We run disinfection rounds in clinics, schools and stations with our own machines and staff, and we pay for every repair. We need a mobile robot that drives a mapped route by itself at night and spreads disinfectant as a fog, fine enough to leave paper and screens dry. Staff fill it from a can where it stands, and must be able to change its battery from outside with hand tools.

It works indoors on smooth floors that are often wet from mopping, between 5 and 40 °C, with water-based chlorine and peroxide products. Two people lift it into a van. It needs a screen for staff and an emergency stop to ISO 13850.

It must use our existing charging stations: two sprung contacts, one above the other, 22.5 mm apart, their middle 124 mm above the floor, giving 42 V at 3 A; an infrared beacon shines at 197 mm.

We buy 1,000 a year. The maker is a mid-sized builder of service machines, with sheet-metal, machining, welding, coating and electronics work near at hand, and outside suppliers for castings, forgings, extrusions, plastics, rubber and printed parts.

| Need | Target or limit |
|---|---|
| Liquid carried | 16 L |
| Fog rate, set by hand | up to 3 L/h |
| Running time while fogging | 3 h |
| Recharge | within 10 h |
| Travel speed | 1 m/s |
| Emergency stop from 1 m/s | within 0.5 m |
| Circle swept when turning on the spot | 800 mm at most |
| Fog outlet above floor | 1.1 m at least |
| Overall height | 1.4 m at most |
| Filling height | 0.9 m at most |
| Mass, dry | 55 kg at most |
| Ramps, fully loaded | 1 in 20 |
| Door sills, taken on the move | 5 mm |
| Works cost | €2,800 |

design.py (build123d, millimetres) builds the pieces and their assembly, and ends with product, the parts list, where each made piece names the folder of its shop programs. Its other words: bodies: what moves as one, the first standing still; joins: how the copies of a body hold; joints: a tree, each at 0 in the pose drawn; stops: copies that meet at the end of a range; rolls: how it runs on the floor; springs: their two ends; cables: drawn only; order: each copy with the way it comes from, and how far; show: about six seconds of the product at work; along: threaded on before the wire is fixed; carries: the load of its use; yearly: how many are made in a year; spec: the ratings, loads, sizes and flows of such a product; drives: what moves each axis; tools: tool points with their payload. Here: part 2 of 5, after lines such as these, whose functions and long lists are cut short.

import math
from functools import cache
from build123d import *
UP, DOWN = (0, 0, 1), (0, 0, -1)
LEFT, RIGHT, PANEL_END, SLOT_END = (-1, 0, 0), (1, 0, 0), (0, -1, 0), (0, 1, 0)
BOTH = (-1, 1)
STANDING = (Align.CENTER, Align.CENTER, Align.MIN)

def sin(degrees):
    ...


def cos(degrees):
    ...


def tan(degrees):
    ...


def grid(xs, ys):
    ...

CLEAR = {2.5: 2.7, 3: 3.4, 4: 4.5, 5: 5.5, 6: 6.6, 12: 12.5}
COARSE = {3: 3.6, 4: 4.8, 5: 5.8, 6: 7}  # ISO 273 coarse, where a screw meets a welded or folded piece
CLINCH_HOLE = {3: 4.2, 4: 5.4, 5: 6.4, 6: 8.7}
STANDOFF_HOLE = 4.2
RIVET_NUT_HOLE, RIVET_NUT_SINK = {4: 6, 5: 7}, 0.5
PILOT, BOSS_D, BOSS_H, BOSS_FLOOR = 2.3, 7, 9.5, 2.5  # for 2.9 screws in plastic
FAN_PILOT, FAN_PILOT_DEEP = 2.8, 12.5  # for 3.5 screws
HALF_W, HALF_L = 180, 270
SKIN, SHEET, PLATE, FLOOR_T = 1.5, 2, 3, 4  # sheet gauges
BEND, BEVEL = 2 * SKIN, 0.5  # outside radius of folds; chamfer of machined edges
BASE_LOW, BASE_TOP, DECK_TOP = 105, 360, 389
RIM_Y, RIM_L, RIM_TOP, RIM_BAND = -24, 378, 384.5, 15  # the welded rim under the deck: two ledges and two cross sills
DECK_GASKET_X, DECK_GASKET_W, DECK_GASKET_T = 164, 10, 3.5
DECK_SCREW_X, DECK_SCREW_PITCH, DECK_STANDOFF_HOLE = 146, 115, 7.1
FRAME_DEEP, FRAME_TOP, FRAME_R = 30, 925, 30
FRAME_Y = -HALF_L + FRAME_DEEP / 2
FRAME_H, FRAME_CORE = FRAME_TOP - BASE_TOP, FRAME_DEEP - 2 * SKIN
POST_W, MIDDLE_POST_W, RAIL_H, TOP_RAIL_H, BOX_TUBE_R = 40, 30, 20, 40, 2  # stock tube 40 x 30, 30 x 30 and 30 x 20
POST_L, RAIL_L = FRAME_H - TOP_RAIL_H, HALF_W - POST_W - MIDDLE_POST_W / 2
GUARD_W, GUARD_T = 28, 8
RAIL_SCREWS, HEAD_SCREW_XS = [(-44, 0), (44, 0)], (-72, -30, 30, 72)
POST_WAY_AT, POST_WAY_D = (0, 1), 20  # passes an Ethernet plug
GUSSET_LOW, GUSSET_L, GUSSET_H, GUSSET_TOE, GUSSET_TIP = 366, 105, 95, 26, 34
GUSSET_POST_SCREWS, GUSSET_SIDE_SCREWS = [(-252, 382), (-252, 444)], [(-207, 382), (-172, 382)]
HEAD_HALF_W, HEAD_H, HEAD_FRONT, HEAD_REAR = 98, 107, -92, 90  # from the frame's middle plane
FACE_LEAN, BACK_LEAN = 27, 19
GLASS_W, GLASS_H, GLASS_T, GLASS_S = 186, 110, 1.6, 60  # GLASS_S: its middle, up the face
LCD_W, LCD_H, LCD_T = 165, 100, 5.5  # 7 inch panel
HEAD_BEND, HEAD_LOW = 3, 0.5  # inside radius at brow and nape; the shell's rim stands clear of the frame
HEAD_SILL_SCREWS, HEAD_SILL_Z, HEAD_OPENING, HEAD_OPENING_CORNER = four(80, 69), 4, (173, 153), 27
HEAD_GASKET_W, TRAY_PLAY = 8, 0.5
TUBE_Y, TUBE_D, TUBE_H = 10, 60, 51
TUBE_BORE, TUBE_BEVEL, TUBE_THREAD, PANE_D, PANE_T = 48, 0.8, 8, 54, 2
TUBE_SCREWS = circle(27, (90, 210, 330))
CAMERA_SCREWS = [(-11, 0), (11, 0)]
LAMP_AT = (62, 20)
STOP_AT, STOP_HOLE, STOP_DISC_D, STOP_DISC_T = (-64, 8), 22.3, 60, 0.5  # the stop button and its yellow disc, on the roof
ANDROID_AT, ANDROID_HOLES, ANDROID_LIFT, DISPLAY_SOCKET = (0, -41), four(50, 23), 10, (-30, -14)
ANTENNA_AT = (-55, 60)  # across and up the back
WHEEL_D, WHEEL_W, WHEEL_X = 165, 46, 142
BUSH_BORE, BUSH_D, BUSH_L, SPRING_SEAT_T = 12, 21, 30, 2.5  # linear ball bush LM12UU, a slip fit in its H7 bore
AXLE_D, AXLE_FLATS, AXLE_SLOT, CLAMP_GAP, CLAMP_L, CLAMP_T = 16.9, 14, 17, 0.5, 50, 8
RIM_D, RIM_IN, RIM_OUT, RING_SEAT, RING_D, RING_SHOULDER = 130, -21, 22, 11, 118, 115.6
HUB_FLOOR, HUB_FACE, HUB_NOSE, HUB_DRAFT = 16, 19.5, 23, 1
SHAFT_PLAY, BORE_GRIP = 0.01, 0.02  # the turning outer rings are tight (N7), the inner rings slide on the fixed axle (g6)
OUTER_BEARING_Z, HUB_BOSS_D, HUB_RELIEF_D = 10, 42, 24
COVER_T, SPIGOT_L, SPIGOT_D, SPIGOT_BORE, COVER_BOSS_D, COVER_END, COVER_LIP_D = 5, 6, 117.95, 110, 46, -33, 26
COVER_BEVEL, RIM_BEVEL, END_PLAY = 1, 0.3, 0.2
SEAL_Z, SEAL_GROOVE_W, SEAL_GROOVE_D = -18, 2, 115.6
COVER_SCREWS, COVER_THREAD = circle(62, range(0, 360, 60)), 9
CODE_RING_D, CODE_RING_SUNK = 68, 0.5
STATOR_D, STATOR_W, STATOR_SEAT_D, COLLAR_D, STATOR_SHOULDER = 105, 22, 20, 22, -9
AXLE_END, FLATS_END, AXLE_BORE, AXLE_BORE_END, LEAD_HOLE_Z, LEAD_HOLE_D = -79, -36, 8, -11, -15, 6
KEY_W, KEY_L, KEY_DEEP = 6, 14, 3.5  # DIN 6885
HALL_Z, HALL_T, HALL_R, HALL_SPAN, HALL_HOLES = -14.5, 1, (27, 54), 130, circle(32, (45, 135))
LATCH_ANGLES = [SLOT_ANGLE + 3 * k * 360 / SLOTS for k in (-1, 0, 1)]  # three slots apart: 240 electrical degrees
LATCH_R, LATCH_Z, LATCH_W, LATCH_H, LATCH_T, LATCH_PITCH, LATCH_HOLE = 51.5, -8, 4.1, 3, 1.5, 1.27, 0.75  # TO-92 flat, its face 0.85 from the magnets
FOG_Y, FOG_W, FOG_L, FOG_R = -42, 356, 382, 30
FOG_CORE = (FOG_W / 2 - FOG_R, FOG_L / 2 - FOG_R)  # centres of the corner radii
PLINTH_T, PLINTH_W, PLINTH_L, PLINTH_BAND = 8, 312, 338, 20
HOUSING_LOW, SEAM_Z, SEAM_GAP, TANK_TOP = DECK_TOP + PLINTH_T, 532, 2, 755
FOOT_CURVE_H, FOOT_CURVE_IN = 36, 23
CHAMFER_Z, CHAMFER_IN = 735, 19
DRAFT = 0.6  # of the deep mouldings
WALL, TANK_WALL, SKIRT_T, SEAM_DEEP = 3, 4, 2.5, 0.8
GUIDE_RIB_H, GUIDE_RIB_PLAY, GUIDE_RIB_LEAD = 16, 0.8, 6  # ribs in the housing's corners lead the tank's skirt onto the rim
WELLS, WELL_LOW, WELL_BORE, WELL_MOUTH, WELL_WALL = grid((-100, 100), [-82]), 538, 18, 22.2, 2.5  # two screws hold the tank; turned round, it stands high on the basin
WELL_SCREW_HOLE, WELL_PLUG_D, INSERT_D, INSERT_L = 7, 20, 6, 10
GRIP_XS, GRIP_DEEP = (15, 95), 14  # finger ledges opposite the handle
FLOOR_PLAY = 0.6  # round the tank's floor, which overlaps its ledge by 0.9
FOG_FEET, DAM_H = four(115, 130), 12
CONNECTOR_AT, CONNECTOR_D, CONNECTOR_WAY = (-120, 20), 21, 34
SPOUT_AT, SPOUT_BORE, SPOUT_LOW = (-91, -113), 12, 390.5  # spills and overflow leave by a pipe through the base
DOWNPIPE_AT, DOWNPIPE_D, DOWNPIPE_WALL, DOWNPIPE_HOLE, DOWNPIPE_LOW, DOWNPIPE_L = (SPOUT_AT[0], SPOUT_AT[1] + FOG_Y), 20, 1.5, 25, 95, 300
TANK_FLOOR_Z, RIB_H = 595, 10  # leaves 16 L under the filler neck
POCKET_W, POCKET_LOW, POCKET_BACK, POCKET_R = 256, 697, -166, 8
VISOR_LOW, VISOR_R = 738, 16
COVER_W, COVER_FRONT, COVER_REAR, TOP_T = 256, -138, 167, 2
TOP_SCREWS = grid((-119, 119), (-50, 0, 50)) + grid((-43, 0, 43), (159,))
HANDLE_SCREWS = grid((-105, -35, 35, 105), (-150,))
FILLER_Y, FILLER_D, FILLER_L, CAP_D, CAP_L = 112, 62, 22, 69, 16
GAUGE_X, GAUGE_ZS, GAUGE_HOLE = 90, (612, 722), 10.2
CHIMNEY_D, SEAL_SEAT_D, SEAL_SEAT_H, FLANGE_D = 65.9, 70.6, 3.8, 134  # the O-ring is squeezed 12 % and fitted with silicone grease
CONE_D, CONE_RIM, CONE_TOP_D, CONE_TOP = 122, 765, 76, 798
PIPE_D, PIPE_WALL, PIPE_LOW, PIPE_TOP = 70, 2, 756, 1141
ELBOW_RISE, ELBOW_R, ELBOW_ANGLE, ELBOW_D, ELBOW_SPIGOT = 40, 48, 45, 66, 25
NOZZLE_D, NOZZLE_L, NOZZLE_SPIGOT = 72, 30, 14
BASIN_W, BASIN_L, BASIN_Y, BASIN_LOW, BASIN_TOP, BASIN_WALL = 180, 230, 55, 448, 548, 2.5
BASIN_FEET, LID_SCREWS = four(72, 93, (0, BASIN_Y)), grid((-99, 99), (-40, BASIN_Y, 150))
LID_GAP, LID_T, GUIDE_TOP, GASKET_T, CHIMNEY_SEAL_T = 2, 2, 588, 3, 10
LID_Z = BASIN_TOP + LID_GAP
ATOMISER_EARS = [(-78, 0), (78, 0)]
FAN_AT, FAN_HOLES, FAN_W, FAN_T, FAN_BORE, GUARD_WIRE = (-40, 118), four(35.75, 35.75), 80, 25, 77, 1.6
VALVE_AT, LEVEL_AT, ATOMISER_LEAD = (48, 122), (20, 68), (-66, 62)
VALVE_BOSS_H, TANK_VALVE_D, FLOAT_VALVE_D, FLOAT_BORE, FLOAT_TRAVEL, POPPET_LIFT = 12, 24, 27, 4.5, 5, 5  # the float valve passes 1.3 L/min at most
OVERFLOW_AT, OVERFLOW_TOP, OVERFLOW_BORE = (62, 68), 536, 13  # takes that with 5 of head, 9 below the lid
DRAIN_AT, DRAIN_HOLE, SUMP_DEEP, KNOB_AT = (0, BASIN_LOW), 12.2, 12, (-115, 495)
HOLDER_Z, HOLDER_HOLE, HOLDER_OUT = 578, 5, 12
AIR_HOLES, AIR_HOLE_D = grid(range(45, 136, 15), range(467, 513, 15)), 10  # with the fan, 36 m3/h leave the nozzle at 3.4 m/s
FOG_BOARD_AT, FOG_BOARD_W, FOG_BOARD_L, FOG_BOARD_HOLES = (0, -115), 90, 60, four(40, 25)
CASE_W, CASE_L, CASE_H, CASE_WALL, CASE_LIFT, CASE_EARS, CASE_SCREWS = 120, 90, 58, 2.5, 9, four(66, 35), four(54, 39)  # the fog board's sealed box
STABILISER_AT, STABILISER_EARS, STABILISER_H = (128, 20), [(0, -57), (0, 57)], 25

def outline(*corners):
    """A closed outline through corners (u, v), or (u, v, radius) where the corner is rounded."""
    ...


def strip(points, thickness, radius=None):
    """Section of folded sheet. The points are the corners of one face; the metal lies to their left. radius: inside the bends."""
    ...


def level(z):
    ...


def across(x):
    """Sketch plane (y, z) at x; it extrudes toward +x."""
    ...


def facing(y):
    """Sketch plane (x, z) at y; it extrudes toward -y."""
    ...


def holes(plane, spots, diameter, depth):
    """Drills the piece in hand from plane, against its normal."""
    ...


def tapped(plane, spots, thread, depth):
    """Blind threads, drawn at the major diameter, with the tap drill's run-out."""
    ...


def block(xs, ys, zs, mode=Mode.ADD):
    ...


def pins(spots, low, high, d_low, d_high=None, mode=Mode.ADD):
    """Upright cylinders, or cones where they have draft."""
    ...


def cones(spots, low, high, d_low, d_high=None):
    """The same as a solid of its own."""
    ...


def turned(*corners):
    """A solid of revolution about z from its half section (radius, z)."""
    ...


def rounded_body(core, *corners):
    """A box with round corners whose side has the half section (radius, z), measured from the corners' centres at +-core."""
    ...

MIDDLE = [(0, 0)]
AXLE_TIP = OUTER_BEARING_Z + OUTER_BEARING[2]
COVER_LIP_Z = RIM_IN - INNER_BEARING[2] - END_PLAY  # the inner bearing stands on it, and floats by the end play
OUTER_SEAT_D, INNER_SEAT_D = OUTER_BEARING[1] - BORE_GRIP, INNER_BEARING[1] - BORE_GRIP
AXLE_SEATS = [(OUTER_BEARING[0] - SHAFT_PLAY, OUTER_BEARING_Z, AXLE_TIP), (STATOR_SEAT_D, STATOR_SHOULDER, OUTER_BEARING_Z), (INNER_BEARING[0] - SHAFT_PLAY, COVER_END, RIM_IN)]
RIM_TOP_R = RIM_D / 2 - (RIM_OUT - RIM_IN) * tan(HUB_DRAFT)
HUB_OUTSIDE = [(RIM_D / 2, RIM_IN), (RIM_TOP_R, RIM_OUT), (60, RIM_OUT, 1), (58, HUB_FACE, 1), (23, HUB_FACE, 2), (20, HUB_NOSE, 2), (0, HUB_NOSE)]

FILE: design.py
@cache
def make_axle():
    (tip, seat, inner), collar, shank = [d / 2 for d, _, _ in AXLE_SEATS], COLLAR_D / 2, AXLE_D / 2
    with BuildPart() as axle:
        add(turned((0, AXLE_TIP), (tip - BEVEL, AXLE_TIP), (tip, AXLE_TIP - BEVEL), (tip, OUTER_BEARING_Z), (seat - BEVEL, OUTER_BEARING_Z), (seat, OUTER_BEARING_Z - BEVEL),
                   (seat, STATOR_SHOULDER), (collar, STATOR_SHOULDER), (collar, RIM_IN), (inner, RIM_IN), (inner, COVER_END), (shank, COVER_END - BEVEL),
                   (shank, AXLE_END + BEVEL), (shank - BEVEL, AXLE_END), (0, AXLE_END)))
        for s in BOTH:
            block((-AXLE_D, AXLE_D), (s * AXLE_FLATS / 2, s * AXLE_D), (AXLE_END, FLATS_END), Mode.SUBTRACT)
        with BuildSketch(facing(seat - KEY_DEEP)):
            SlotOverall(KEY_L, KEY_W, rotation=90)
        extrude(amount=-KEY_W, mode=Mode.SUBTRACT)
        pins(MIDDLE, AXLE_END, AXLE_BORE_END, AXLE_BORE, mode=Mode.SUBTRACT)  # the leads leave through the axle
        holes(facing(0), [(0, LEAD_HOLE_Z)], LEAD_HOLE_D, COLLAR_D)
    return axle.part


def hub_inside(stock=0):
    """Half section of the hub's hollow; stock: what the casting leaves for the lathe on the seats, which then have draft."""
    seat, boss, floor, shoulder = OUTER_SEAT_D / 2 - stock, HUB_BOSS_D / 2, AXLE_TIP - stock, RING_SHOULDER / 2
    corner, ledge = ((seat - 0.4, floor, 0.6), []) if stock else ((seat, floor), [(RING_D / 2, RING_SEAT)])
    return [(0, AXLE_TIP + 1), (HUB_RELIEF_D / 2, AXLE_TIP + 1), (HUB_RELIEF_D / 2, floor), corner, (seat, OUTER_BEARING_Z), (boss, OUTER_BEARING_Z), (boss + 0.3, HUB_FLOOR, 1),
            (shoulder - 0.2, HUB_FLOOR, 1), (shoulder, RING_SEAT), *ledge, (RING_D / 2 - stock, RIM_IN - stock)]


@cache
def make_hub():
    with BuildPart() as hub:
        add(turned(*HUB_OUTSIDE, *hub_inside()))
        chamfer(hub.edges().filter_by(GeomType.CIRCLE).filter_by(lambda e: (round(2 * e.radius, 2), e.arc_center.Z) in ((RING_D, RIM_IN), (OUTER_SEAT_D, OUTER_BEARING_Z))), BEVEL)
        tapped(Plane(origin=(0, 0, RIM_IN), z_dir=DOWN), COVER_SCREWS, 3, COVER_THREAD)
    return hub.part


@cache
def make_hub_cover():
    back, end, face, spigot, seat = RIM_IN - COVER_T, RIM_IN + SPIGOT_L, RIM_IN - CODE_RING_SUNK, SPIGOT_D / 2, INNER_SEAT_D / 2
    with BuildPart() as cover:
        add(turned((COVER_LIP_D / 2, COVER_END), (COVER_BOSS_D / 2 - COVER_BEVEL, COVER_END), (COVER_BOSS_D / 2, COVER_END + COVER_BEVEL), (COVER_BOSS_D / 2, back), (RIM_D / 2 - RIM_BEVEL, back),
                   (RIM_D / 2, back + RIM_BEVEL), (RIM_D / 2, RIM_IN), (spigot, RIM_IN), (spigot, end - BEVEL), (spigot - BEVEL, end), (SPIGOT_BORE / 2, end), (SPIGOT_BORE / 2, RIM_IN),
                   (CODE_RING_D / 2, RIM_IN), (CODE_RING_D / 2, face), (seat + BEVEL, face), (seat, face - BEVEL), (seat, COVER_LIP_Z), (COVER_LIP_D / 2, COVER_LIP_Z)))
        low, high = SEAL_Z - SEAL_GROOVE_W / 2, SEAL_Z + SEAL_GROOVE_W / 2
        add(turned((SEAL_GROOVE_D / 2, low), (RIM_D / 2, low), (RIM_D / 2, high), (SEAL_GROOVE_D / 2, high)), mode=Mode.SUBTRACT)
        holes(level(RIM_IN), COVER_SCREWS, CLEAR[3], COVER_T)
    return cover.part


@cache
def make_tyre():
    side, wall = WHEEL_W / 2, RIM_D / 2 + 3
    return turned((RIM_D / 2, RIM_IN), (wall, -side), (WHEEL_D / 2, -side, 11), (WHEEL_D / 2, side, 11), (wall, side), (RIM_TOP_R, RIM_OUT))


@cache
def make_hall_board():
    with BuildPart() as board:
        revolve(Plane.XZ.rotated((0, 0, 90 - HALL_SPAN / 2)) * outline((HALL_R[0], 0), (HALL_R[1], 0), (HALL_R[1], HALL_T), (HALL_R[0], HALL_T)), Axis.Z, HALL_SPAN)
        holes(level(HALL_T), HALL_HOLES, CLEAR[2.5], HALL_T)
        for angle in LATCH_ANGLES:
            holes(level(HALL_T).rotated((0, 0, angle)), grid([LATCH_R], (-LATCH_PITCH, 0, LATCH_PITCH)), LATCH_HOLE, HALL_T)
    return board.part


# ---------------------------------------------------------------- frame and head. Origin: the middle of the frame's foot, or of the head's underside.


def box_tube(plane, width, depth, length):
    with BuildSketch(plane) as section:
        RectangleRounded(width, depth, BOX_TUBE_R)
        RectangleRounded(width - 2 * SKIN, depth - 2 * SKIN, BOX_TUBE_R - SKIN, mode=Mode.SUBTRACT)
    extrude(section.sketch, amount=length)


def rivet_nut_holes(plane, spots, thread):
    """Countersunk, so that the nuts' small heads lie flush."""
    radius = RIVET_NUT_HOLE[thread] / 2
    with Locations(plane), Locations(*spots):
        CounterSinkHole(radius, radius + RIVET_NUT_SINK, 2 * SKIN, 90)


POST_NUTS = [(y - FRAME_Y, z - BASE_TOP) for y, z in GUSSET_POST_SCREWS]
RAIL_UNDERSIDE = Plane(origin=(0, 0, 0), x_dir=RIGHT, z_dir=DOWN)


def post_flank(side):
    """Sketch plane on the outer face of the left (-1) or right post, and the places of its nuts."""
    return Plane(origin=(side * POST_W / 2, 0, 0), x_dir=(0, side, 0), z_dir=(side, 0, 0)), [(side * y, z) for y, z in POST_NUTS]


def outer_post(side):
    with BuildPart() as post:
        box_tube(level(0), POST_W, FRAME_DEEP, POST_L)
        rivet_nut_holes(*post_flank(side), 4)
    return post.part


@cache
def make_left_post():
    return outer_post(-1)


@cache
def make_right_post():
    return outer_post(1)


@cache
def make_middle_post():
    with BuildPart() as post:
        box_tube(level(0), MIDDLE_POST_W, FRAME_DEEP, POST_L)
    return post.part


@cache
def make_frame_rail():
    """Origin: the middle of its underside."""
    with BuildPart() as rail:
        box_tube(across(-RAIL_L / 2).shift_origin((-RAIL_L / 2, 0, RAIL_H / 2)), FRAME_DEEP, RAIL_H, RAIL_L)
        rivet_nut_holes(RAIL_UNDERSIDE, RAIL_SCREWS, 5)
    return rail.part


@cache
def make_frame_top():
    """A channel on the three posts, with the frame's round shoulders; the band lies between its sides."""
    y = FRAME_DEEP / 2
    with BuildPart() as top:
        extrude(across(-HALF_W) * strip([(-y, FRAME_H), (-y, POST_L), (y, POST_L), (y, FRAME_H)], SKIN), amount=2 * HALF_W)
        extrude(facing(y) * outline((-HALF_W, POST_L), (HALF_W, POST_L), (HALF_W, FRAME_H, FRAME_R), (-HALF_W, FRAME_H, FRAME_R)), amount=FRAME_DEEP, mode=Mode.INTERSECT)
        block((-GUARD_W / 2, GUARD_W / 2), (-y, y), (FRAME_H - SKIN - GUARD_T, FRAME_H), Mode.SUBTRACT)
        with BuildSketch(level(POST_L)):
            SlotOverall(MIDDLE_POST_W - 2 * SKIN, 18)
        extrude(amount=SKIN, mode=Mode.SUBTRACT)
    return top.part


@cache
def make_frame_band():
    low = POST_L + SKIN
    with BuildPart() as band:
        extrude(facing(FRAME_CORE / 2) * strip([(HALF_W, low), (HALF_W, FRAME_H), (-HALF_W, FRAME_H), (-HALF_W, low)], SKIN, FRAME_R - SKIN), amount=FRAME_CORE)
        fillet(band.edges().filter_by(Axis.X).group_by(Axis.Z)[0], SKIN)  # its ends stand in the channel
        holes(level(FRAME_H), grid(HEAD_SCREW_XS, [0]), CLINCH_HOLE[5], SKIN)
        holes(level(FRAME_H), MIDDLE, POST_WAY_D, SKIN)
    return band.part


@cache
def make_cable_guard():
    with BuildPart() as guard:
        with BuildSketch():
            RectangleRounded(GUARD_W - 0.4, FRAME_DEEP, 1)
            Circle(POST_WAY_D / 2 + 0.8, mode=Mode.SUBTRACT)
        extrude(amount=-GUARD_T)
    return guard.part


@cache
def make_gusset():
    """Origin: its lower front corner."""
    with BuildPart() as gusset:
        extrude(across(0) * outline((0, 0, 3), (GUSSET_L, 0, 3), (GUSSET_L, GUSSET_TOE, 5), (GUSSET_TIP, GUSSET_H, 5), (0, GUSSET_H, 3)), amount=SHEET)
        holes(across(SHEET), [(y + HALF_L, z - GUSSET_LOW) for y, z in GUSSET_POST_SCREWS + GUSSET_SIDE_SCREWS], COARSE[4], SHEET)
    return gusset.part


FACE = Plane(origin=(0, HEAD_FRONT, 0), x_dir=RIGHT, z_dir=(0, -cos(FACE_LEAN), sin(FACE_LEAN)))
BACK = Plane(origin=(0, HEAD_REAR, 0), x_dir=LEFT, z_dir=(0, cos(BACK_LEAN), sin(BACK_LEAN)))


def head_ends(z, inset=SKIN):
    """The y of face and back at a height, inset from their outside."""
    return HEAD_FRONT + z * tan(FACE_LEAN) + inset / cos(FACE_LEAN), HEAD_REAR - z * tan(BACK_LEAN) - inset / cos(BACK_LEAN)


def head_plan(z, play, radius):
    """The room inside the head at a height, less a play all round."""
    front, rear = head_ends(z)
    with BuildSketch() as plan, Locations((0, (front + rear) / 2)):
        RectangleRounded(2 * (HEAD_HALF_W - SKIN - play), rear - front - 2 * play, radius)
    return plan.sketch


@cache
def make_head_shell():
    """Face, roof and back in one sheet. With its cheeks and sill welded in, it is a hood that is open only below."""
    chin, nape = HEAD_LOW + SKIN * sin(FACE_LEAN), HEAD_LOW + SKIN * sin(BACK_LEAN)
    brow, crown = head_ends(HEAD_H, 0)
    with BuildPart() as shell:
        extrude(across(-HEAD_HALF_W) * strip([(head_ends(nape, 0)[1], nape), (crown, HEAD_H), (brow, HEAD_H), (head_ends(chin, 0)[0], chin)], SKIN, HEAD_BEND), amount=2 * HEAD_HALF_W)
        with BuildSketch(FACE):
            with Locations((0, GLASS_S)):
                RectangleRounded(LCD_W + 1, LCD_H + 1, 0.5)
        extrude(amount=-SKIN, mode=Mode.SUBTRACT)
        roof = level(HEAD_H)
        holes(roof, [(x, y + TUBE_Y) for x, y in TUBE_SCREWS + CAMERA_SCREWS], CLEAR[3], SKIN)
        holes(roof, [(0, TUBE_Y)], 11, SKIN)
        holes(roof, [LAMP_AT], 16.2, SKIN)
        holes(roof, [STOP_AT], STOP_HOLE, SKIN)
        holes(BACK, [ANTENNA_AT], 12.2, SKIN)
    return shell.part


@cache
def make_head_cheek():
    """It lies flush in an end of the shell."""
    top = HEAD_H - SKIN
    (chin, nape), (brow, crown) = head_ends(HEAD_LOW), head_ends(top)
    with BuildPart() as cheek:
        extrude(across(0) * outline((chin, HEAD_LOW), (nape, HEAD_LOW), (crown, top, HEAD_BEND), (brow, top, HEAD_BEND)), amount=SKIN)
    return cheek.part


@cache
def make_head_sill():
    """An unbroken face for the gasket, above the shell's rim, so that what runs down the outside drips off past it."""
    with BuildPart() as sill:
        extrude(level(HEAD_SILL_Z) * head_plan(HEAD_SILL_Z + SKIN, 0, 0.5), amount=SKIN)
        with BuildSketch(level(HEAD_SILL_Z)) as opening:
            Rectangle(*HEAD_OPENING)
            chamfer(opening.vertices(), HEAD_OPENING_CORNER)
        extrude(amount=SKIN, mode=Mode.SUBTRACT)
        holes(level(HEAD_SILL_Z + SKIN), HEAD_SILL_SCREWS, DECK_STANDOFF_HOLE, SKIN)
    return sill.part


@cache
def make_head_gasket():
    """Origin: on the sill's underside."""
    with BuildPart() as gasket:
        with BuildSketch():
            add(head_plan(HEAD_SILL_Z + SKIN, TRAY_PLAY, 2))
            add(head_plan(HEAD_SILL_Z + SKIN, TRAY_PLAY + HEAD_GASKET_W, 2), mode=Mode.SUBTRACT)
        extrude(amount=-DECK_GASKET_T)  # the deck's foam, squeezed to 2.5 where the tray meets the standoffs
    return gasket.part


@cache
def make_head_tray():
    with BuildPart() as tray:
        extrude(head_plan(SKIN, TRAY_PLAY, 2), amount=SKIN)
        floor = level(SKIN)
        holes(floor, grid(HEAD_SCREW_XS, [0]), COARSE[5], SKIN)
        holes(floor, HEAD_SILL_SCREWS, COARSE[4], SKIN)
        holes(floor, [(ANDROID_AT[0] + x, ANDROID_AT[1] + y) for x, y in ANDROID_HOLES], STANDOFF_HOLE, SKIN)
        holes(floor, MIDDLE, POST_WAY_D, SKIN)
    return tray.part


@cache
def make_camera_tube():
    outer, bore, seat = TUBE_D / 2, TUBE_BORE / 2, PANE_D / 2
    with BuildPart() as tube:
        add(turned((bore, 0), (outer, 0), (outer, TUBE_H - TUBE_BEVEL), (outer - TUBE_BEVEL, TUBE_H), (seat, TUBE_H), (seat, TUBE_H - PANE_T), (bore, TUBE_H - PANE_T)))
        tapped(Plane(origin=(0, 0, 0), x_dir=LEFT, z_dir=DOWN), TUBE_SCREWS, 3, TUBE_THREAD)
    return tube.part


@cache
def make_camera_pane():
    with BuildPart() as pane:
        Cylinder(PANE_D / 2 - 0.2, PANE_T, align=STANDING)
    return pane.part


# ---------------------------------------------------------------- fogger

SKIRT_Z = SEAM_Z + SEAM_GAP
TANK_BED, TANK_ROOF = TANK_FLOOR_Z + WALL, TANK_TOP - TANK_WALL
HOUSING_BED, BASIN_BED, LID_TOP = HOUSING_LOW + WALL, BASIN_LOW + BASIN_WALL, LID_Z + LID_T
BASIN_R, DIP_TUBE_LOW, LID_W, LID_L = 16, BASIN_BED + 38, BASIN_W + 28, BASIN_L + 10
BASIN_CORE = (BASIN_W / 2 - BASIN_R, BASIN_L / 2 - BASIN_R)


def side_r(z):
    """Radius of the fogger's corners at a height: widest at the seam."""
    return FOG_R - abs(z - SEAM_Z - SEAM_GAP / 2) * tan(DRAFT)


def rear_wall(z):
    """Sketch plane (-x, up) on the outside of the fogger's rear wall, with its origin at that height."""
    lean = DRAFT if z > SEAM_Z else -DRAFT
    return Plane(origin=(0, FOG_CORE[1] + side_r(z), z), x_dir=LEFT, z_dir=(0, cos(lean), sin(lean)))


@cache
def make_plinth():
    with BuildPart() as plinth:
        with BuildSketch():
            RectangleRounded(PLINTH_W, PLINTH_L, 12)
            RectangleRounded(PLINTH_W - 2 * PLINTH_BAND, PLINTH_L - 2 * PLINTH_BAND, 4, mode=Mode.SUBTRACT)
            with Locations((0, RIM_Y - FOG_Y)), GridLocations(2 * DECK_SCREW_X - 10, DECK_SCREW_PITCH, 2, 3):  # clears the deck screws
                SlotOverall(20, 10, mode=Mode.SUBTRACT)
        extrude(amount=PLINTH_T)
    return plinth.part


@cache
def housing_room():
    knee = HOUSING_LOW + FOOT_CURVE_H / 2
    return rounded_body(FOG_CORE, (0, HOUSING_BED), (FOG_R - FOOT_CURVE_IN - 1.2, HOUSING_BED, 4), (side_r(knee) - WALL, knee + 1.3, FOOT_CURVE_H - WALL), (side_r(SEAM_Z) - WALL, SKIRT_Z), (0, SKIRT_Z))


POST_TOP = BASIN_LOW - BOSS_H
HOUSING_BOSSES = [(at[0] + x, at[1] + y) for at, ears in ((FOG_BOARD_AT, CASE_EARS), (STABILISER_AT, STABILISER_EARS)) for x, y in ears]


def housing_cups():
    """The hollows of the feet, the connector's way and the spout's bore."""
    with BuildPart() as cups:
        pins(FOG_FEET, DECK_TOP + WALL, HOUSING_BED + DAM_H, 17, 19)
        pins(FOG_FEET, DECK_TOP, DECK_TOP + WALL, COARSE[5])
        pins([CONNECTOR_AT], HOUSING_LOW, HOUSING_BED + DAM_H, CONNECTOR_WAY, CONNECTOR_WAY + 0.6)
        pins([SPOUT_AT], SPOUT_LOW, HOUSING_BED, SPOUT_BORE, SPOUT_BORE + 0.6)
    return cups.part


def post_hollows():
    with BuildPart() as hollows:
        pins(BASIN_FEET, HOUSING_LOW, POST_TOP - WALL, 15, 11)
        pins(WELLS, HOUSING_LOW, WELL_LOW - WALL, 23, 19)
        pins(WELLS, WELL_LOW - INSERT_L - 4, WELL_LOW - WALL, 11, 11.6, Mode.SUBTRACT)  # bosses of the inserts
    return hollows.part


def guide_rib():
    """Stands in a corner of the housing, from the centre of its radius along x."""
    edge, top, low = FOG_R - SKIRT_T - GUIDE_RIB_PLAY, SKIRT_Z + GUIDE_RIB_H, HOUSING_BED + 8.5
    tip, thick = edge - GUIDE_RIB_LEAD, 0.7 + (top - low) * tan(DRAFT)
    with BuildPart() as rib:
        extrude(facing(thick) * outline((tip - 2.8, low), (edge - 3, low + 7), (edge + 0.2, low + 18), (edge + 1.3, SKIRT_Z), (edge, SKIRT_Z), (edge - 0.1, SKIRT_Z + 4), (tip, top), (tip - 1.2, top)), amount=2 * thick)
        extrude(across(0) * outline((-thick, low), (thick, low), (0.7, top), (-0.7, top)), amount=FOG_R, mode=Mode.INTERSECT)
    return rib.part


@cache
def housing_blank():
    """The housing as moulded, before its rear wall is drilled."""
    knee, rim = HOUSING_LOW + FOOT_CURVE_H / 2, side_r(SEAM_Z) - SEAM_DEEP
    with BuildPart() as housing:
        add(rounded_body(FOG_CORE, (0, HOUSING_LOW), (FOG_R - FOOT_CURVE_IN, HOUSING_LOW, 7), (side_r(knee), knee, FOOT_CURVE_H), (side_r(SEAM_Z), SEAM_Z),
                         (rim, SEAM_Z), (rim - 0.1, SKIRT_Z), (0, SKIRT_Z)))
        add(housing_room(), mode=Mode.SUBTRACT)
        with Locations(*[Location((a * FOG_CORE[0], b * FOG_CORE[1], 0), (0, 0, b * (90 - 45 * a))) for a in BOTH for b in BOTH]):
            add(guide_rib())
        pins(FOG_FEET, DECK_TOP, HOUSING_LOW, 23, 24)
        pins([SPOUT_AT], SPOUT_LOW, HOUSING_LOW, SPOUT_BORE + 2.8, SPOUT_BORE + 3.4)
        pins(FOG_FEET, HOUSING_BED, HOUSING_BED + DAM_H, 23, 22.4)  # dams keep spills from the screws and the connector
        pins([CONNECTOR_AT], HOUSING_BED, HOUSING_BED + DAM_H, CONNECTOR_WAY + 5, CONNECTOR_WAY + 4.4)
        add(housing_cups(), mode=Mode.SUBTRACT)
        pins(BASIN_FEET, HOUSING_BED, POST_TOP, 20, 16)  # hollow posts under the basin and the tank's wells
        pins(WELLS, HOUSING_BED, WELL_LOW, 28, 24)
        add(post_hollows(), mode=Mode.SUBTRACT)
        holes(level(POST_TOP), BASIN_FEET, CLEAR[3], WALL)
        holes(level(WELL_LOW), WELLS, INSERT_D, INSERT_L + 1.5)
        pins(HOUSING_BOSSES, HOUSING_BED, HOUSING_BED + BOSS_H, BOSS_D, BOSS_D - 0.6)
        holes(level(HOUSING_BED + BOSS_H), HOUSING_BOSSES, PILOT, BOSS_H)
    return housing.part


HOUSING_DRILLINGS = [(x, z, AIR_HOLE_D) for x, z in AIR_HOLES] + [(*DRAIN_AT, 22), (*KNOB_AT, 7.3), (KNOB_AT[0] - 7.8, KNOB_AT[1], 3)]


@cache
def make_fogger_housing():
    with BuildPart() as housing:
        add(housing_blank())
        for x, z, d in HOUSING_DRILLINGS:
            holes(rear_wall(z).offset(1), [(-x, 0)], d, WALL + 2)
    return housing.part


def sump(inset=0):
    """A pocket in the basin's floor, flush with its rear wall, so that the drain leaves nothing standing."""
    low, top, core = BASIN_LOW - SUMP_DEEP + inset, BASIN_LOW + 10, (10, 6)
    radius = 8 - inset
    middle = BASIN_Y + BASIN_L / 2 - (BASIN_TOP - top) * tan(1) - core[1] - 8
    return Pos(DRAIN_AT[0], middle) * rounded_body(core, (0, low), (radius - (top - low) * tan(1), low, 3 - inset), (radius, top), (0, top))


def overflow_bore():
    return cones([OVERFLOW_AT], BASIN_LOW, OVERFLOW_TOP, OVERFLOW_BORE + 1.8, OVERFLOW_BORE)


@cache
def basin_room():
    inner = BASIN_R - BASIN_WALL
    with BuildPart() as room:
        add(Pos(0, BASIN_Y) * rounded_body(BASIN_CORE, (0, BASIN_BED), (inner - (BASIN_TOP - BASIN_BED) * tan(1), BASIN_BED, 2), (inner, BASIN_TOP), (0, BASIN_TOP)))
        add(sump(BASIN_WALL))
    return room.part


@cache
def basin_blank():
    """The basin as moulded, before the drain is drilled."""
    under = BASIN_TOP - BASIN_WALL
    with BuildPart() as basin:
        add(Pos(0, BASIN_Y) * rounded_body(BASIN_CORE, (0, BASIN_LOW), (BASIN_R - (BASIN_TOP - BASIN_LOW) * tan(1), BASIN_LOW, 4.5), (BASIN_R, BASIN_TOP), (0, BASIN_TOP)))
        with BuildSketch(level(under)):
            with Locations((0, BASIN_Y)):
                RectangleRounded(LID_W, LID_L, 10)
        extrude(amount=BASIN_WALL)
        add(sump())
        add(basin_room(), mode=Mode.SUBTRACT)
        pins([OVERFLOW_AT], BASIN_BED, OVERFLOW_TOP, OVERFLOW_BORE + 5.8, OVERFLOW_BORE + 4)
        add(overflow_bore(), mode=Mode.SUBTRACT)
        pins(LID_SCREWS, BASIN_TOP - BOSS_H - BOSS_FLOOR, under, BOSS_D - 0.6, BOSS_D)
        holes(level(BASIN_TOP), LID_SCREWS, PILOT, BOSS_H)
        pins(BASIN_FEET, BASIN_LOW - BOSS_H, BASIN_LOW, BOSS_D, BOSS_D + 0.6)
        holes(level(BASIN_LOW), BASIN_FEET, PILOT, BOSS_H)
        pins(ATOMISER_EARS, BASIN_BED, BASIN_BED + BOSS_H, BOSS_D, BOSS_D - 0.6)
        holes(level(BASIN_BED + BOSS_H), ATOMISER_EARS, PILOT, BOSS_H)
    return basin.part


DRAIN_FACE = Plane(origin=(DRAIN_AT[0], BASIN_Y + BASIN_L / 2 - (BASIN_TOP - DRAIN_AT[1]) * tan(1), DRAIN_AT[1]), x_dir=LEFT, z_dir=(0, cos(1), -sin(1)))


@cache
def make_basin():
    with BuildPart() as basin:
        add(basin_blank())
        holes(DRAIN_FACE.offset(1), MIDDLE, DRAIN_HOLE, BASIN_WALL + 2)
    return basin.part


@cache
def make_basin_gasket():
    with BuildPart() as gasket:
        with BuildSketch():
            RectangleRounded(BASIN_W + 8, BASIN_L + 8, BASIN_R + 4)
            RectangleRounded(BASIN_W - 4, BASIN_L - 4, BASIN_R - 2, mode=Mode.SUBTRACT)
        extrude(amount=GASKET_T)  # closed-cell foam, squeezed by a third
    return gasket.part


FAN_SCREWS = [(FAN_AT[0] + x, FAN_AT[1] + y) for x, y in FAN_HOLES]


def guide_funnel():
    return cones(MIDDLE, LID_Z, GUIDE_TOP - LID_T, 100.8, 84.8)


def dip_tube_bore():
    return cones([OVERFLOW_AT], DIP_TUBE_LOW, LID_TOP, 26, 28)

@cache
def make_fog_guide():
    """The basin's lid: a cone that leads the fog to the chimney, the seats of fan and float valve, and a dip tube that keeps the fog from the overflow."""
    with BuildPart() as guide:
        with BuildSketch(level(LID_Z)):
            with Locations((0, BASIN_Y)):
                RectangleRounded(LID_W, LID_L, 10)
        extrude(amount=LID_T)
        pins(MIDDLE, LID_TOP, GUIDE_TOP, 104, 88)
        add(guide_funnel(), mode=Mode.SUBTRACT)
        pins(MIDDLE, GUIDE_TOP, GUIDE_TOP + 4, 66, 65.4)  # centres the seal
        pins(MIDDLE, GUIDE_TOP - LID_T, GUIDE_TOP + 4, 62, 62.3, Mode.SUBTRACT)
        pins([OVERFLOW_AT], DIP_TUBE_LOW, LID_Z, 30, 32)
        add(dip_tube_bore(), mode=Mode.SUBTRACT)
        pins(LID_SCREWS, BASIN_TOP, LID_Z, BOSS_D)  # set the gasket's squeeze
        pins(FAN_SCREWS, LID_Z - FAN_PILOT_DEEP, LID_Z, BOSS_D, BOSS_D + 0.6)
        top = level(LID_TOP)
        holes(top, LID_SCREWS, CLEAR[3], LID_T + LID_GAP)
        pins(FAN_SCREWS, LID_TOP - FAN_PILOT_DEEP, LID_TOP, FAN_PILOT - 0.15, FAN_PILOT + 0.15, Mode.SUBTRACT)
        holes(top, [FAN_AT], FAN_BORE, LID_T)
        holes(top, [LEVEL_AT], 10.2, LID_T)
        holes(top, [VALVE_AT], FLOAT_VALVE_D + 0.3, LID_T)
        holes(top, [ATOMISER_LEAD], 16, LID_T)
    return guide.part


@cache
def make_chimney_seal():
    with BuildPart() as seal:
        Cylinder(43, CHIMNEY_SEAL_T, align=STANDING)  # soft closed-cell foam, squeezed to 7 by the tank
        Hole(33)
    return seal.part


def handle_pocket(grow=0):
    low, half, back, top = POCKET_LOW - grow, POCKET_W / 2 + grow, POCKET_BACK + grow, TANK_TOP + 1
    lean = (top - low) * tan(1)
    with BuildPart() as pocket:
        extrude(facing(0) * outline((-half, low, POCKET_R + grow), (half, low, POCKET_R + grow), (half + lean, top), (-half - lean, top)), amount=FOG_L)
        extrude(across(-POCKET_W) * outline((-FOG_L, low - 1), (back, low - 1), (back + lean, top), (-FOG_L, top)), amount=2 * POCKET_W, mode=Mode.INTERSECT)
    return pocket.part


@cache
def tank_room():
    slope = TANK_WALL * tan(22.5)
    with BuildPart() as room:
        add(rounded_body(FOG_CORE, (0, SKIRT_Z), (side_r(SKIRT_Z) - SKIRT_T, SKIRT_Z), (side_r(TANK_BED) - SKIRT_T, TANK_BED),
                         (side_r(TANK_BED) - TANK_WALL, TANK_BED), (side_r(CHAMFER_Z) - TANK_WALL, CHAMFER_Z - slope, 2), (side_r(CHAMFER_Z) - CHAMFER_IN - slope, TANK_ROOF, 2), (0, TANK_ROOF)))
        add(handle_pocket(TANK_WALL), mode=Mode.SUBTRACT)
    return room.part


COLLAR_LOW, COLLAR_SEAT = TANK_TOP - 43, TANK_TOP - 3
SEAL_LOW = COLLAR_SEAT - SEAL_SEAT_H


def well_d(z):
    """Outside diameter of a well at a height."""
    return WELL_BORE + 2 * WELL_WALL + (WELL_MOUTH - WELL_BORE) * (z - WELL_LOW) / (TANK_TOP - WELL_LOW)


def tank_openings():
    """The chimney's bore with the seats of seal and collar, the bores of filler neck and wells, and the pilot holes of the screws."""
    with BuildPart() as openings:
        add(turned((0, TANK_BED), (CHIMNEY_D / 2 - 1.7, TANK_BED), (CHIMNEY_D / 2, SEAL_LOW), (SEAL_SEAT_D / 2 - 0.04, SEAL_LOW), (SEAL_SEAT_D / 2 + 0.04, COLLAR_SEAT),
                   (FLANGE_D / 2 + 0.4, COLLAR_SEAT), (FLANGE_D / 2 + 0.5, TANK_TOP), (0, TANK_TOP)))
        pins([(0, FILLER_Y)], TANK_TOP - FILLER_L, TANK_TOP, FILLER_D - 0.8, FILLER_D)
        pins(WELLS, WELL_LOW + WALL, TANK_TOP, WELL_BORE, WELL_MOUTH)
        pins(WELLS, WELL_LOW, WELL_LOW + WALL, WELL_SCREW_HOLE)
        pins(TOP_SCREWS + HANDLE_SCREWS, TANK_TOP - BOSS_H, TANK_TOP, PILOT)
    return openings.part


@cache
def tank_blank():
    """The tank as moulded, before it is drilled for the level gauge and the hose holder."""
    wall = FOG_L / 2 - 1
    with BuildPart() as tank:
        add(rounded_body(FOG_CORE, (0, SKIRT_Z), (side_r(SKIRT_Z), SKIRT_Z), (side_r(CHAMFER_Z), CHAMFER_Z, 5.5), (side_r(CHAMFER_Z) - CHAMFER_IN, TANK_TOP, 5.5), (0, TANK_TOP)))
        add(handle_pocket(), mode=Mode.SUBTRACT)
        add(tank_room(), mode=Mode.SUBTRACT)
        near, far = GRIP_XS
        grip = extrude(level(SKIRT_Z) * outline((near, wall), (far, wall), (far, wall + GRIP_DEEP + 1, 8), (near, wall + GRIP_DEEP + 1, 8)), amount=WALL)
        mirror(grip, Plane.YZ)
        pins(WELLS, WELL_LOW, TANK_ROOF, well_d(WELL_LOW), well_d(TANK_ROOF))
        pins(MIDDLE, TANK_ROOF - 2.2, TANK_ROOF, FLANGE_D + 4, FLANGE_D + 8)
        pins(MIDDLE, SEAL_LOW - 2.5, TANK_ROOF, SEAL_SEAT_D + 5, SEAL_SEAT_D + 6)
        pins(MIDDLE, TANK_BED, TANK_ROOF, CHIMNEY_D + 2, CHIMNEY_D + 5.4)
        pins([(0, FILLER_Y)], TANK_TOP - FILLER_L, TANK_ROOF, FILLER_D + 4, FILLER_D + 5)
        pins(TOP_SCREWS + HANDLE_SCREWS, TANK_TOP - BOSS_H - BOSS_FLOOR, TANK_ROOF, BOSS_D - 0.6, BOSS_D)
        add(tank_openings(), mode=Mode.SUBTRACT)
    return tank.part


GAUGE_Z, GAUGE_PITCH = sum(GAUGE_ZS) / 2, GAUGE_ZS[1] - GAUGE_ZS[0]
GAUGE_HOLES = [(-GAUGE_X, s * GAUGE_PITCH / 2) for s in BOTH]


@cache
def make_tank():
    with BuildPart() as tank:
        add(tank_blank())
        holes(rear_wall(GAUGE_Z).offset(1), GAUGE_HOLES, GAUGE_HOLE, TANK_WALL + 2)
        holes(rear_wall(HOLDER_Z).offset(1), MIDDLE, HOLDER_HOLE, SKIRT_T + 2)
    return tank.part


def tank_floor_blank():
    """The floor as moulded, before the valve's boss is tapped."""
    edge, low = side_r(TANK_BED) - SKIRT_T - FLOOR_PLAY, TANK_FLOOR_Z - RIB_H
    x, y = FOG_CORE[0] + edge - 5, FOG_CORE[1] + edge - 5
    with BuildPart() as floor:
        with BuildSketch(level(TANK_FLOOR_Z)):
            RectangleRounded(2 * (FOG_CORE[0] + edge), 2 * (FOG_CORE[1] + edge), edge)
        extrude(amount=WALL)
        for u in (-120, 120):
            extrude(facing(y - 1) * outline((u - 1.1, TANK_FLOOR_Z), (u - 0.9, low), (u + 0.9, low), (u + 1.1, TANK_FLOOR_Z)), amount=2 * y - 2)
        for v in (-125, -60, 60):
            extrude(across(-x) * outline((v - 1.1, TANK_FLOOR_Z), (v - 0.9, low), (v + 0.9, low), (v + 1.1, TANK_FLOOR_Z)), amount=2 * x)
        for plane, end, reach in ((across(-x - 1), y - 1, x), (facing(y + 1), x, y)):  # the ribs' ends slope
            for s in BOTH:
                extrude(plane * outline((s * end, TANK_FLOOR_Z), (s * (end - 10), low), (s * (end + 2), low), (s * (end + 2), TANK_FLOOR_Z)), amount=2 * reach + 2, mode=Mode.SUBTRACT)
        pins([VALVE_AT], TANK_FLOOR_Z - VALVE_BOSS_H, TANK_FLOOR_Z, TANK_VALVE_D + 6.4, TANK_VALVE_D + 7)
        holes(level(TANK_BED), WELLS, round(well_d(TANK_BED) + 2 * FLOOR_PLAY, 1), WALL)
        holes(level(TANK_BED), MIDDLE, CHIMNEY_D - 3.6, WALL)
        pins([VALVE_AT], TANK_FLOOR_Z - VALVE_BOSS_H, TANK_BED, TANK_VALVE_D - 1.6, TANK_VALVE_D - 2, Mode.SUBTRACT)
    return floor.part


@cache
def make_tank_floor():
    with BuildPart() as floor:
        add(tank_floor_blank())
        holes(level(TANK_BED), [VALVE_AT], TANK_VALVE_D, WALL + VALVE_BOSS_H)  # M24 x 1.5
    return floor.part


@cache
def make_top_cover():
    with BuildPart() as cover:
        extrude(level(TANK_TOP) * outline((-COVER_W / 2, COVER_FRONT), (COVER_W / 2, COVER_FRONT), (COVER_W / 2, COVER_REAR, 8), (-COVER_W / 2, COVER_REAR, 8)), amount=TOP_T)
        top = level(TANK_TOP + TOP_T)
        holes(top, MIDDLE, CONE_D + 1, TOP_T)
        holes(top, [(0, FILLER_Y)], CAP_D + 2, TOP_T)
        holes(top, WELLS, WELL_PLUG_D, TOP_T)
        holes(top, TOP_SCREWS, CLEAR[3], TOP_T)
    return cover.part


HANDLE_LOW, HANDLE_TOP = POCKET_LOW + 0.5, TANK_TOP + WALL
HANDLE_FRONT, HANDLE_BACK, HANDLE_REAR = -FOG_L / 2 + 1.5, POCKET_BACK - 0.8, COVER_FRONT - 0.5
HANDLE_HALF_W, SHUT_OFF = POCKET_W / 2 - 0.7, 3.5  # widest at the visor's lip; above it the ends lean as far as the mould's shut-off
ROOT_R = 1.3  # half a wall, in the inside corners of handle and collar


def handle_ends(inset=0):
    """The handle's width, with draft both ways from the visor's lip, as a prism along y."""
    lip = HANDLE_HALF_W - inset
    half = [(lip - (VISOR_LOW - HANDLE_LOW) * tan(DRAFT), HANDLE_LOW, POCKET_R), (lip, VISOR_LOW), (lip - (HANDLE_TOP - VISOR_LOW) * tan(SHUT_OFF), HANDLE_TOP)]
    with BuildPart() as prism:
        extrude(facing(0) * outline(*half, *[(-x, *rest) for x, *rest in reversed(half)]), amount=FOG_L)
    return prism.part


def finger_room():
    with BuildPart() as room:
        extrude(across(-POCKET_W / 2) * outline((HANDLE_FRONT + 2.5, VISOR_LOW), (HANDLE_BACK - 2.6, VISOR_LOW), (HANDLE_BACK - 2.8, HANDLE_TOP - 2.5),
                                               (HANDLE_FRONT + 2.9, HANDLE_TOP - 2.5, VISOR_R - 2.5)), amount=POCKET_W)
        add(handle_ends(2.5), mode=Mode.INTERSECT)
        ends = [face for face in room.faces() if abs(face.normal_at().X) > 0.9]
        corners = [edge for end in ends for edge in end.edges() if edge.center().Z > VISOR_LOW + 1]
        fillet([*corners, room.edges().filter_by(Axis.X).group_by(Axis.Z)[-1].sort_by(Axis.Y)[-1]], ROOT_R)
    return room.part


@cache
def make_handle():
    back = HANDLE_BACK
    with BuildPart() as handle:
        extrude(across(-POCKET_W / 2) * outline((HANDLE_FRONT, VISOR_LOW), (back - 2.6, VISOR_LOW), (back - 2.2, HANDLE_LOW), (back - 0.2, HANDLE_LOW), (back + 0.4, TANK_TOP, ROOT_R),
                                               (HANDLE_REAR, TANK_TOP), (HANDLE_REAR, HANDLE_TOP), (HANDLE_FRONT + 0.4, HANDLE_TOP, VISOR_R)), amount=POCKET_W)
        add(handle_ends(), mode=Mode.INTERSECT)
        add(finger_room(), mode=Mode.SUBTRACT)
        holes(level(HANDLE_TOP), HANDLE_SCREWS, CLEAR[3], WALL)
    return handle.part


@cache
def make_filler_cap():
    """A soft bung with a finger bar and a vent; origin on the tank's top."""
    plug, bed = FILLER_D / 2 + 0.2, WALL - CAP_L
    with BuildPart() as cap:
        add(turned((0, -CAP_L), (plug - 1.5, -CAP_L), (plug - 0.2, bed), (plug, 0), (CAP_D / 2, 0), (CAP_D / 2, TOP_T), (plug - 3, TOP_T), (plug - 3.6, bed, 1.5), (0, bed)))
        with BuildPart():
            extrude(across(-plug) * outline((-1.8, bed), (1.8, bed), (1.3, TOP_T), (-1.3, TOP_T)), amount=2 * plug)
            pins(MIDDLE, bed, TOP_T, 2 * plug - 3, mode=Mode.INTERSECT)
        holes(level(bed), [(0, 12)], 2, WALL)
    return cap.part


COLLAR_WALL, FLANGE_TOP, FLANGE_LAND = 2.4, TANK_TOP - 0.2, 2.5  # inside its land the flange thins to one wall, so that the root's round clears the top cover
COLLAR_HOLLOW = [(PIPE_D / 2 + 2.2, COLLAR_SEAT), (PIPE_D / 2 + 2.7, CONE_TOP - 5), (PIPE_D / 2 + 4, CONE_TOP - 5), (CONE_D / 2 - 2.6, CONE_RIM - 0.8)]
COLLAR_HEEL = (CONE_D / 2 - COLLAR_WALL, COLLAR_SEAT)


@cache
def make_pipe_collar():
    skirt, socket, spigot = CONE_D / 2, PIPE_D / 2 + 0.05, CHIMNEY_D / 2 - 0.3
    land, root = FLANGE_D / 2 - FLANGE_LAND, COLLAR_SEAT + COLLAR_WALL
    return turned((spigot - 2.3, COLLAR_LOW), (spigot - 1.1, COLLAR_LOW), (spigot - 0.5, COLLAR_LOW + 2), (spigot, COLLAR_SEAT), *COLLAR_HOLLOW, (*COLLAR_HEEL, ROOT_R + COLLAR_WALL),
                  (FLANGE_D / 2, COLLAR_SEAT), (FLANGE_D / 2, FLANGE_TOP), (land, FLANGE_TOP), (land - 1.5, root), (skirt, root, ROOT_R),
                  (skirt - 0.2, CONE_RIM, 3), (CONE_TOP_D / 2 + 0.5, CONE_TOP), (socket + 1, CONE_TOP), (socket + 0.4, CONE_TOP - 1), (socket, PIPE_LOW), (spigot - 2.9, PIPE_LOW))


@cache
def make_mist_pipe():
    with BuildPart() as pipe:
        Cylinder(PIPE_D / 2, PIPE_TOP - PIPE_LOW, align=STANDING)
        Hole(PIPE_D / 2 - PIPE_WALL)
    return pipe.part


@cache
def make_downpipe():
    with BuildPart() as pipe:
        Cylinder(DOWNPIPE_D / 2, DOWNPIPE_L, align=STANDING)
        Hole(DOWNPIPE_D / 2 - DOWNPIPE_WALL)
    return pipe.part


ELBOW_AXIS = Axis((0, ELBOW_R, ELBOW_RISE), LEFT)
MOUTH = Pos(0, ELBOW_R, ELBOW_RISE) * Rot(-ELBOW_ANGLE, 0, 0) * Pos(0, -ELBOW_R, 0)  # where the bend ends
ELBOW_WALL, ELBOW_FOOT_D = 2.5, PIPE_D - 2 * PIPE_WALL - 0.2


def elbow_body(inset=0):
    foot, sleeve, bend = ELBOW_FOOT_D / 2 - inset, PIPE_D / 2 - inset, ELBOW_D / 2 - inset
    with BuildPart() as body:
        add(turned((0, -ELBOW_SPIGOT), (foot, -ELBOW_SPIGOT), (foot, 0.3 * inset), (sleeve, 1.1 * inset), (sleeve, ELBOW_RISE - 3 - 0.3 * inset), (bend, ELBOW_RISE - 0.3 * inset),
                   *[(bend, ELBOW_RISE)] * bool(inset), (0, ELBOW_RISE)))
        revolve(level(ELBOW_RISE) * Face(Wire.make_circle(bend)), ELBOW_AXIS, ELBOW_ANGLE)
        with Locations(MOUTH):
            Cylinder(bend, NOZZLE_SPIGOT, align=STANDING)
    return body.part


@cache
def make_pipe_elbow():
    """Origin: on the pipe's top."""
    with BuildPart() as elbow:
        add(elbow_body())
        add(elbow_body(ELBOW_WALL), mode=Mode.SUBTRACT)
    return elbow.part


@cache
def make_nozzle():
    outer, socket = NOZZLE_D / 2, ELBOW_D / 2 + 0.05
    return turned((socket + 0.8, 0), (outer, 0), (outer - 0.3, NOZZLE_L, 1), (socket - 0.7, NOZZLE_L, 1), (socket - 1, NOZZLE_SPIGOT), (socket, NOZZLE_SPIGOT), (socket + 0.15, 1))


# ---------------------------------------------------------------- standard parts


def hexagon(flats, low, high, mode=Mode.ADD):
    with BuildSketch() as sketch:
        RegularPolygon(flats / 2, 6, major_radius=False)
    extrude(level(low) * sketch.sketch, amount=high - low, mode=mode)


def ring(bore, outside, low, high):
    with BuildPart() as part:
        pins(MIDDLE, low, high, outside)
        pins(MIDDLE, low, high, bore, mode=Mode.SUBTRACT)
    return part.part


def shank(d, length, top=0):
    return [(0, -length), (0.38 * d, -length), (d / 2, 0.12 * d - length), (d / 2, top)]


@cache
def make_button_screw(d, length):  # ISO 7380
    head, high, key = {3: (5.7, 1.65, 2), 4: (7.6, 2.2, 2.5), 5: (9.5, 2.75, 3), 6: (10.5, 3.3, 4)}[d]
    with BuildPart() as screw:
        add(turned(*shank(d, length), (head / 2, 0), (head / 2, 0.15 * high), (0.38 * head, 0.72 * high, 0.3 * head), (0.4 * d + 0.1, high), (0, high)))
        hexagon(key, 0.35 * high, high, Mode.SUBTRACT)
    return screw.part


@cache
def make_countersunk_screw(d, length):  # ISO 10642
    with BuildPart() as screw:
        add(turned(*shank(d, length, -0.62 * d), (1.12 * d, 0), (0, 0)))
        hexagon(2, -1.2, 0, Mode.SUBTRACT)
    return screw.part


@cache
def make_pan_screw(d, length):  # ISO 7045, and tapping screws with the same head
    head, high = {2.5: (5, 2.1), 2.9: (5.5, 2.4), 3: (5.6, 2.4), 3.5: (6.6, 2.9), 5: (9.5, 3.7)}[d]
    tip = [(0, -length), (0.1 * d, -length), (d / 2, 0.8 * d - length), (d / 2, 0)] if d in (2.9, 3.5) else shank(d, length)
    with BuildPart() as screw:
        add(turned(*tip, (head / 2, 0), (head / 2, high, 0.55 * high), (0, high)))
        for x, y in ((0.27 * head, 0.35), (0.35, 0.27 * head)):
            block((-x, x), (-y, y), (0.4 * high, high), Mode.SUBTRACT)
    return screw.part


@cache
def make_nut(d, flats, high, low=0):
    with BuildPart() as nut:
        hexagon(flats, low, low + high)
        pins(MIDDLE, low, low + high, d, mode=Mode.SUBTRACT)
    return nut.part


@cache
def make_lock_nut(d):  # ISO 7040
    flats, body, high = {3: (5.5, 2.4, 4), 12: (18, 10.8, 14.4)}[d]
    with BuildPart() as nut:
        hexagon(flats, 0, body)
        pins(MIDDLE, body, high, 0.94 * flats, 0.8 * flats)
        pins(MIDDLE, 0, high, d, mode=Mode.SUBTRACT)
    return nut.part


@cache
def make_flange_nut():  # M4
    with BuildPart() as nut:
        pins(MIDDLE, 0, 1, 10)
        hexagon(7, 1, 4.6)
        pins(MIDDLE, 0, 4.6, 4, mode=Mode.SUBTRACT)
    return nut.part


@cache
def make_ring(bore, outside, high):
    """Washers, spacers and self-clinching standoffs."""
    return ring(bore, outside, 0, high)


@cache
def make_insert():
    return ring(5, INSERT_D, -INSERT_L, 0)


@cache
def make_clinch_nut(d):
    body, high = {3: (6.3, 1.5), 4: (7.9, 2), 5: (8.7, 2), 6: (11, 4)}[d]
    return turned((d / 2, -0.9), (CLINCH_HOLE[d] / 2, -0.9), (CLINCH_HOLE[d] / 2, 0), (body / 2, 0), (body / 2, high), (d / 2, high))


@cache
def make_rivet_nut(d):
    """With a small countersunk head; drawn before its neck is folded"""
    body, neck, length, thread = RIVET_NUT_HOLE[d] / 2, d / 2 + 0.3, *{4: (10, 4.5), 5: (12, 5.5)}[d]
    return turned((neck, 0), (neck, thread - length), (d / 2, thread - length), (d / 2, -length), (body - 0.3, -length), (body, 0.3 - length), (body, -RIVET_NUT_SINK), (body + RIVET_NUT_SINK, 0))


@cache
def make_weld_stud(length):  # ISO 13918 PT, M4
    return turned((0, 0), (2.75, 0), (2.75, 1), (1.77, 1), (1.77, 2), (2, 2), (2, length - 0.4), (1.6, length), (0, length))


@cache
def make_grommet(hole, bore, flange, panel):
    return turned((bore / 2, 2), (flange / 2, 2, 0.8), (flange / 2, 0), (hole / 2, 0), (hole / 2, -panel), (hole / 2 + 0.9, -panel), (hole / 2 - 0.3, -panel - 2.5), (bore / 2, -panel - 2.5))


@cache
def make_o_ring(bore, cord):
    with BuildPart() as seal:
        Torus((bore + cord) / 2, cord / 2)
    return seal.part


@cache
def make_inner_ring(bearing):
    bore, outside, width = bearing
    a, b = bore / 2, bore / 2 + 0.16 * (outside - bore)
    return turned((a, 0, 0.3), (b, 0), (b, width), (a, width, 0.3))


@cache
def make_outer_ring(bearing):
    bore, outside, width = bearing
    a, b = bore / 2 + 0.16 * (outside - bore) + 0.1, outside / 2
    return turned((a, 0), (b, 0, 0.3), (b, width, 0.3), (a, width))


@cache
def make_guide_bush():
    with BuildPart() as bush:
        pins(MIDDLE, 0, BUSH_L, BUSH_D - SHAFT_PLAY)
        chamfer(bush.edges().filter_by(GeomType.CIRCLE), 0.42)
        for z in (3.5, BUSH_L - 4.8):  # grooves for retaining rings
            add(ring(BUSH_D - 1, BUSH_D + 1, z, z + 1.3), mode=Mode.SUBTRACT)
        for z in (0, BUSH_L - 0.63):  # the end seals lie a little inside the sleeve
            pins(MIDDLE, z, z + 0.63, 17.4, mode=Mode.SUBTRACT)
        pins(MIDDLE, 0, BUSH_L, BUSH_BORE + 0.04, mode=Mode.SUBTRACT)
    return bush.part
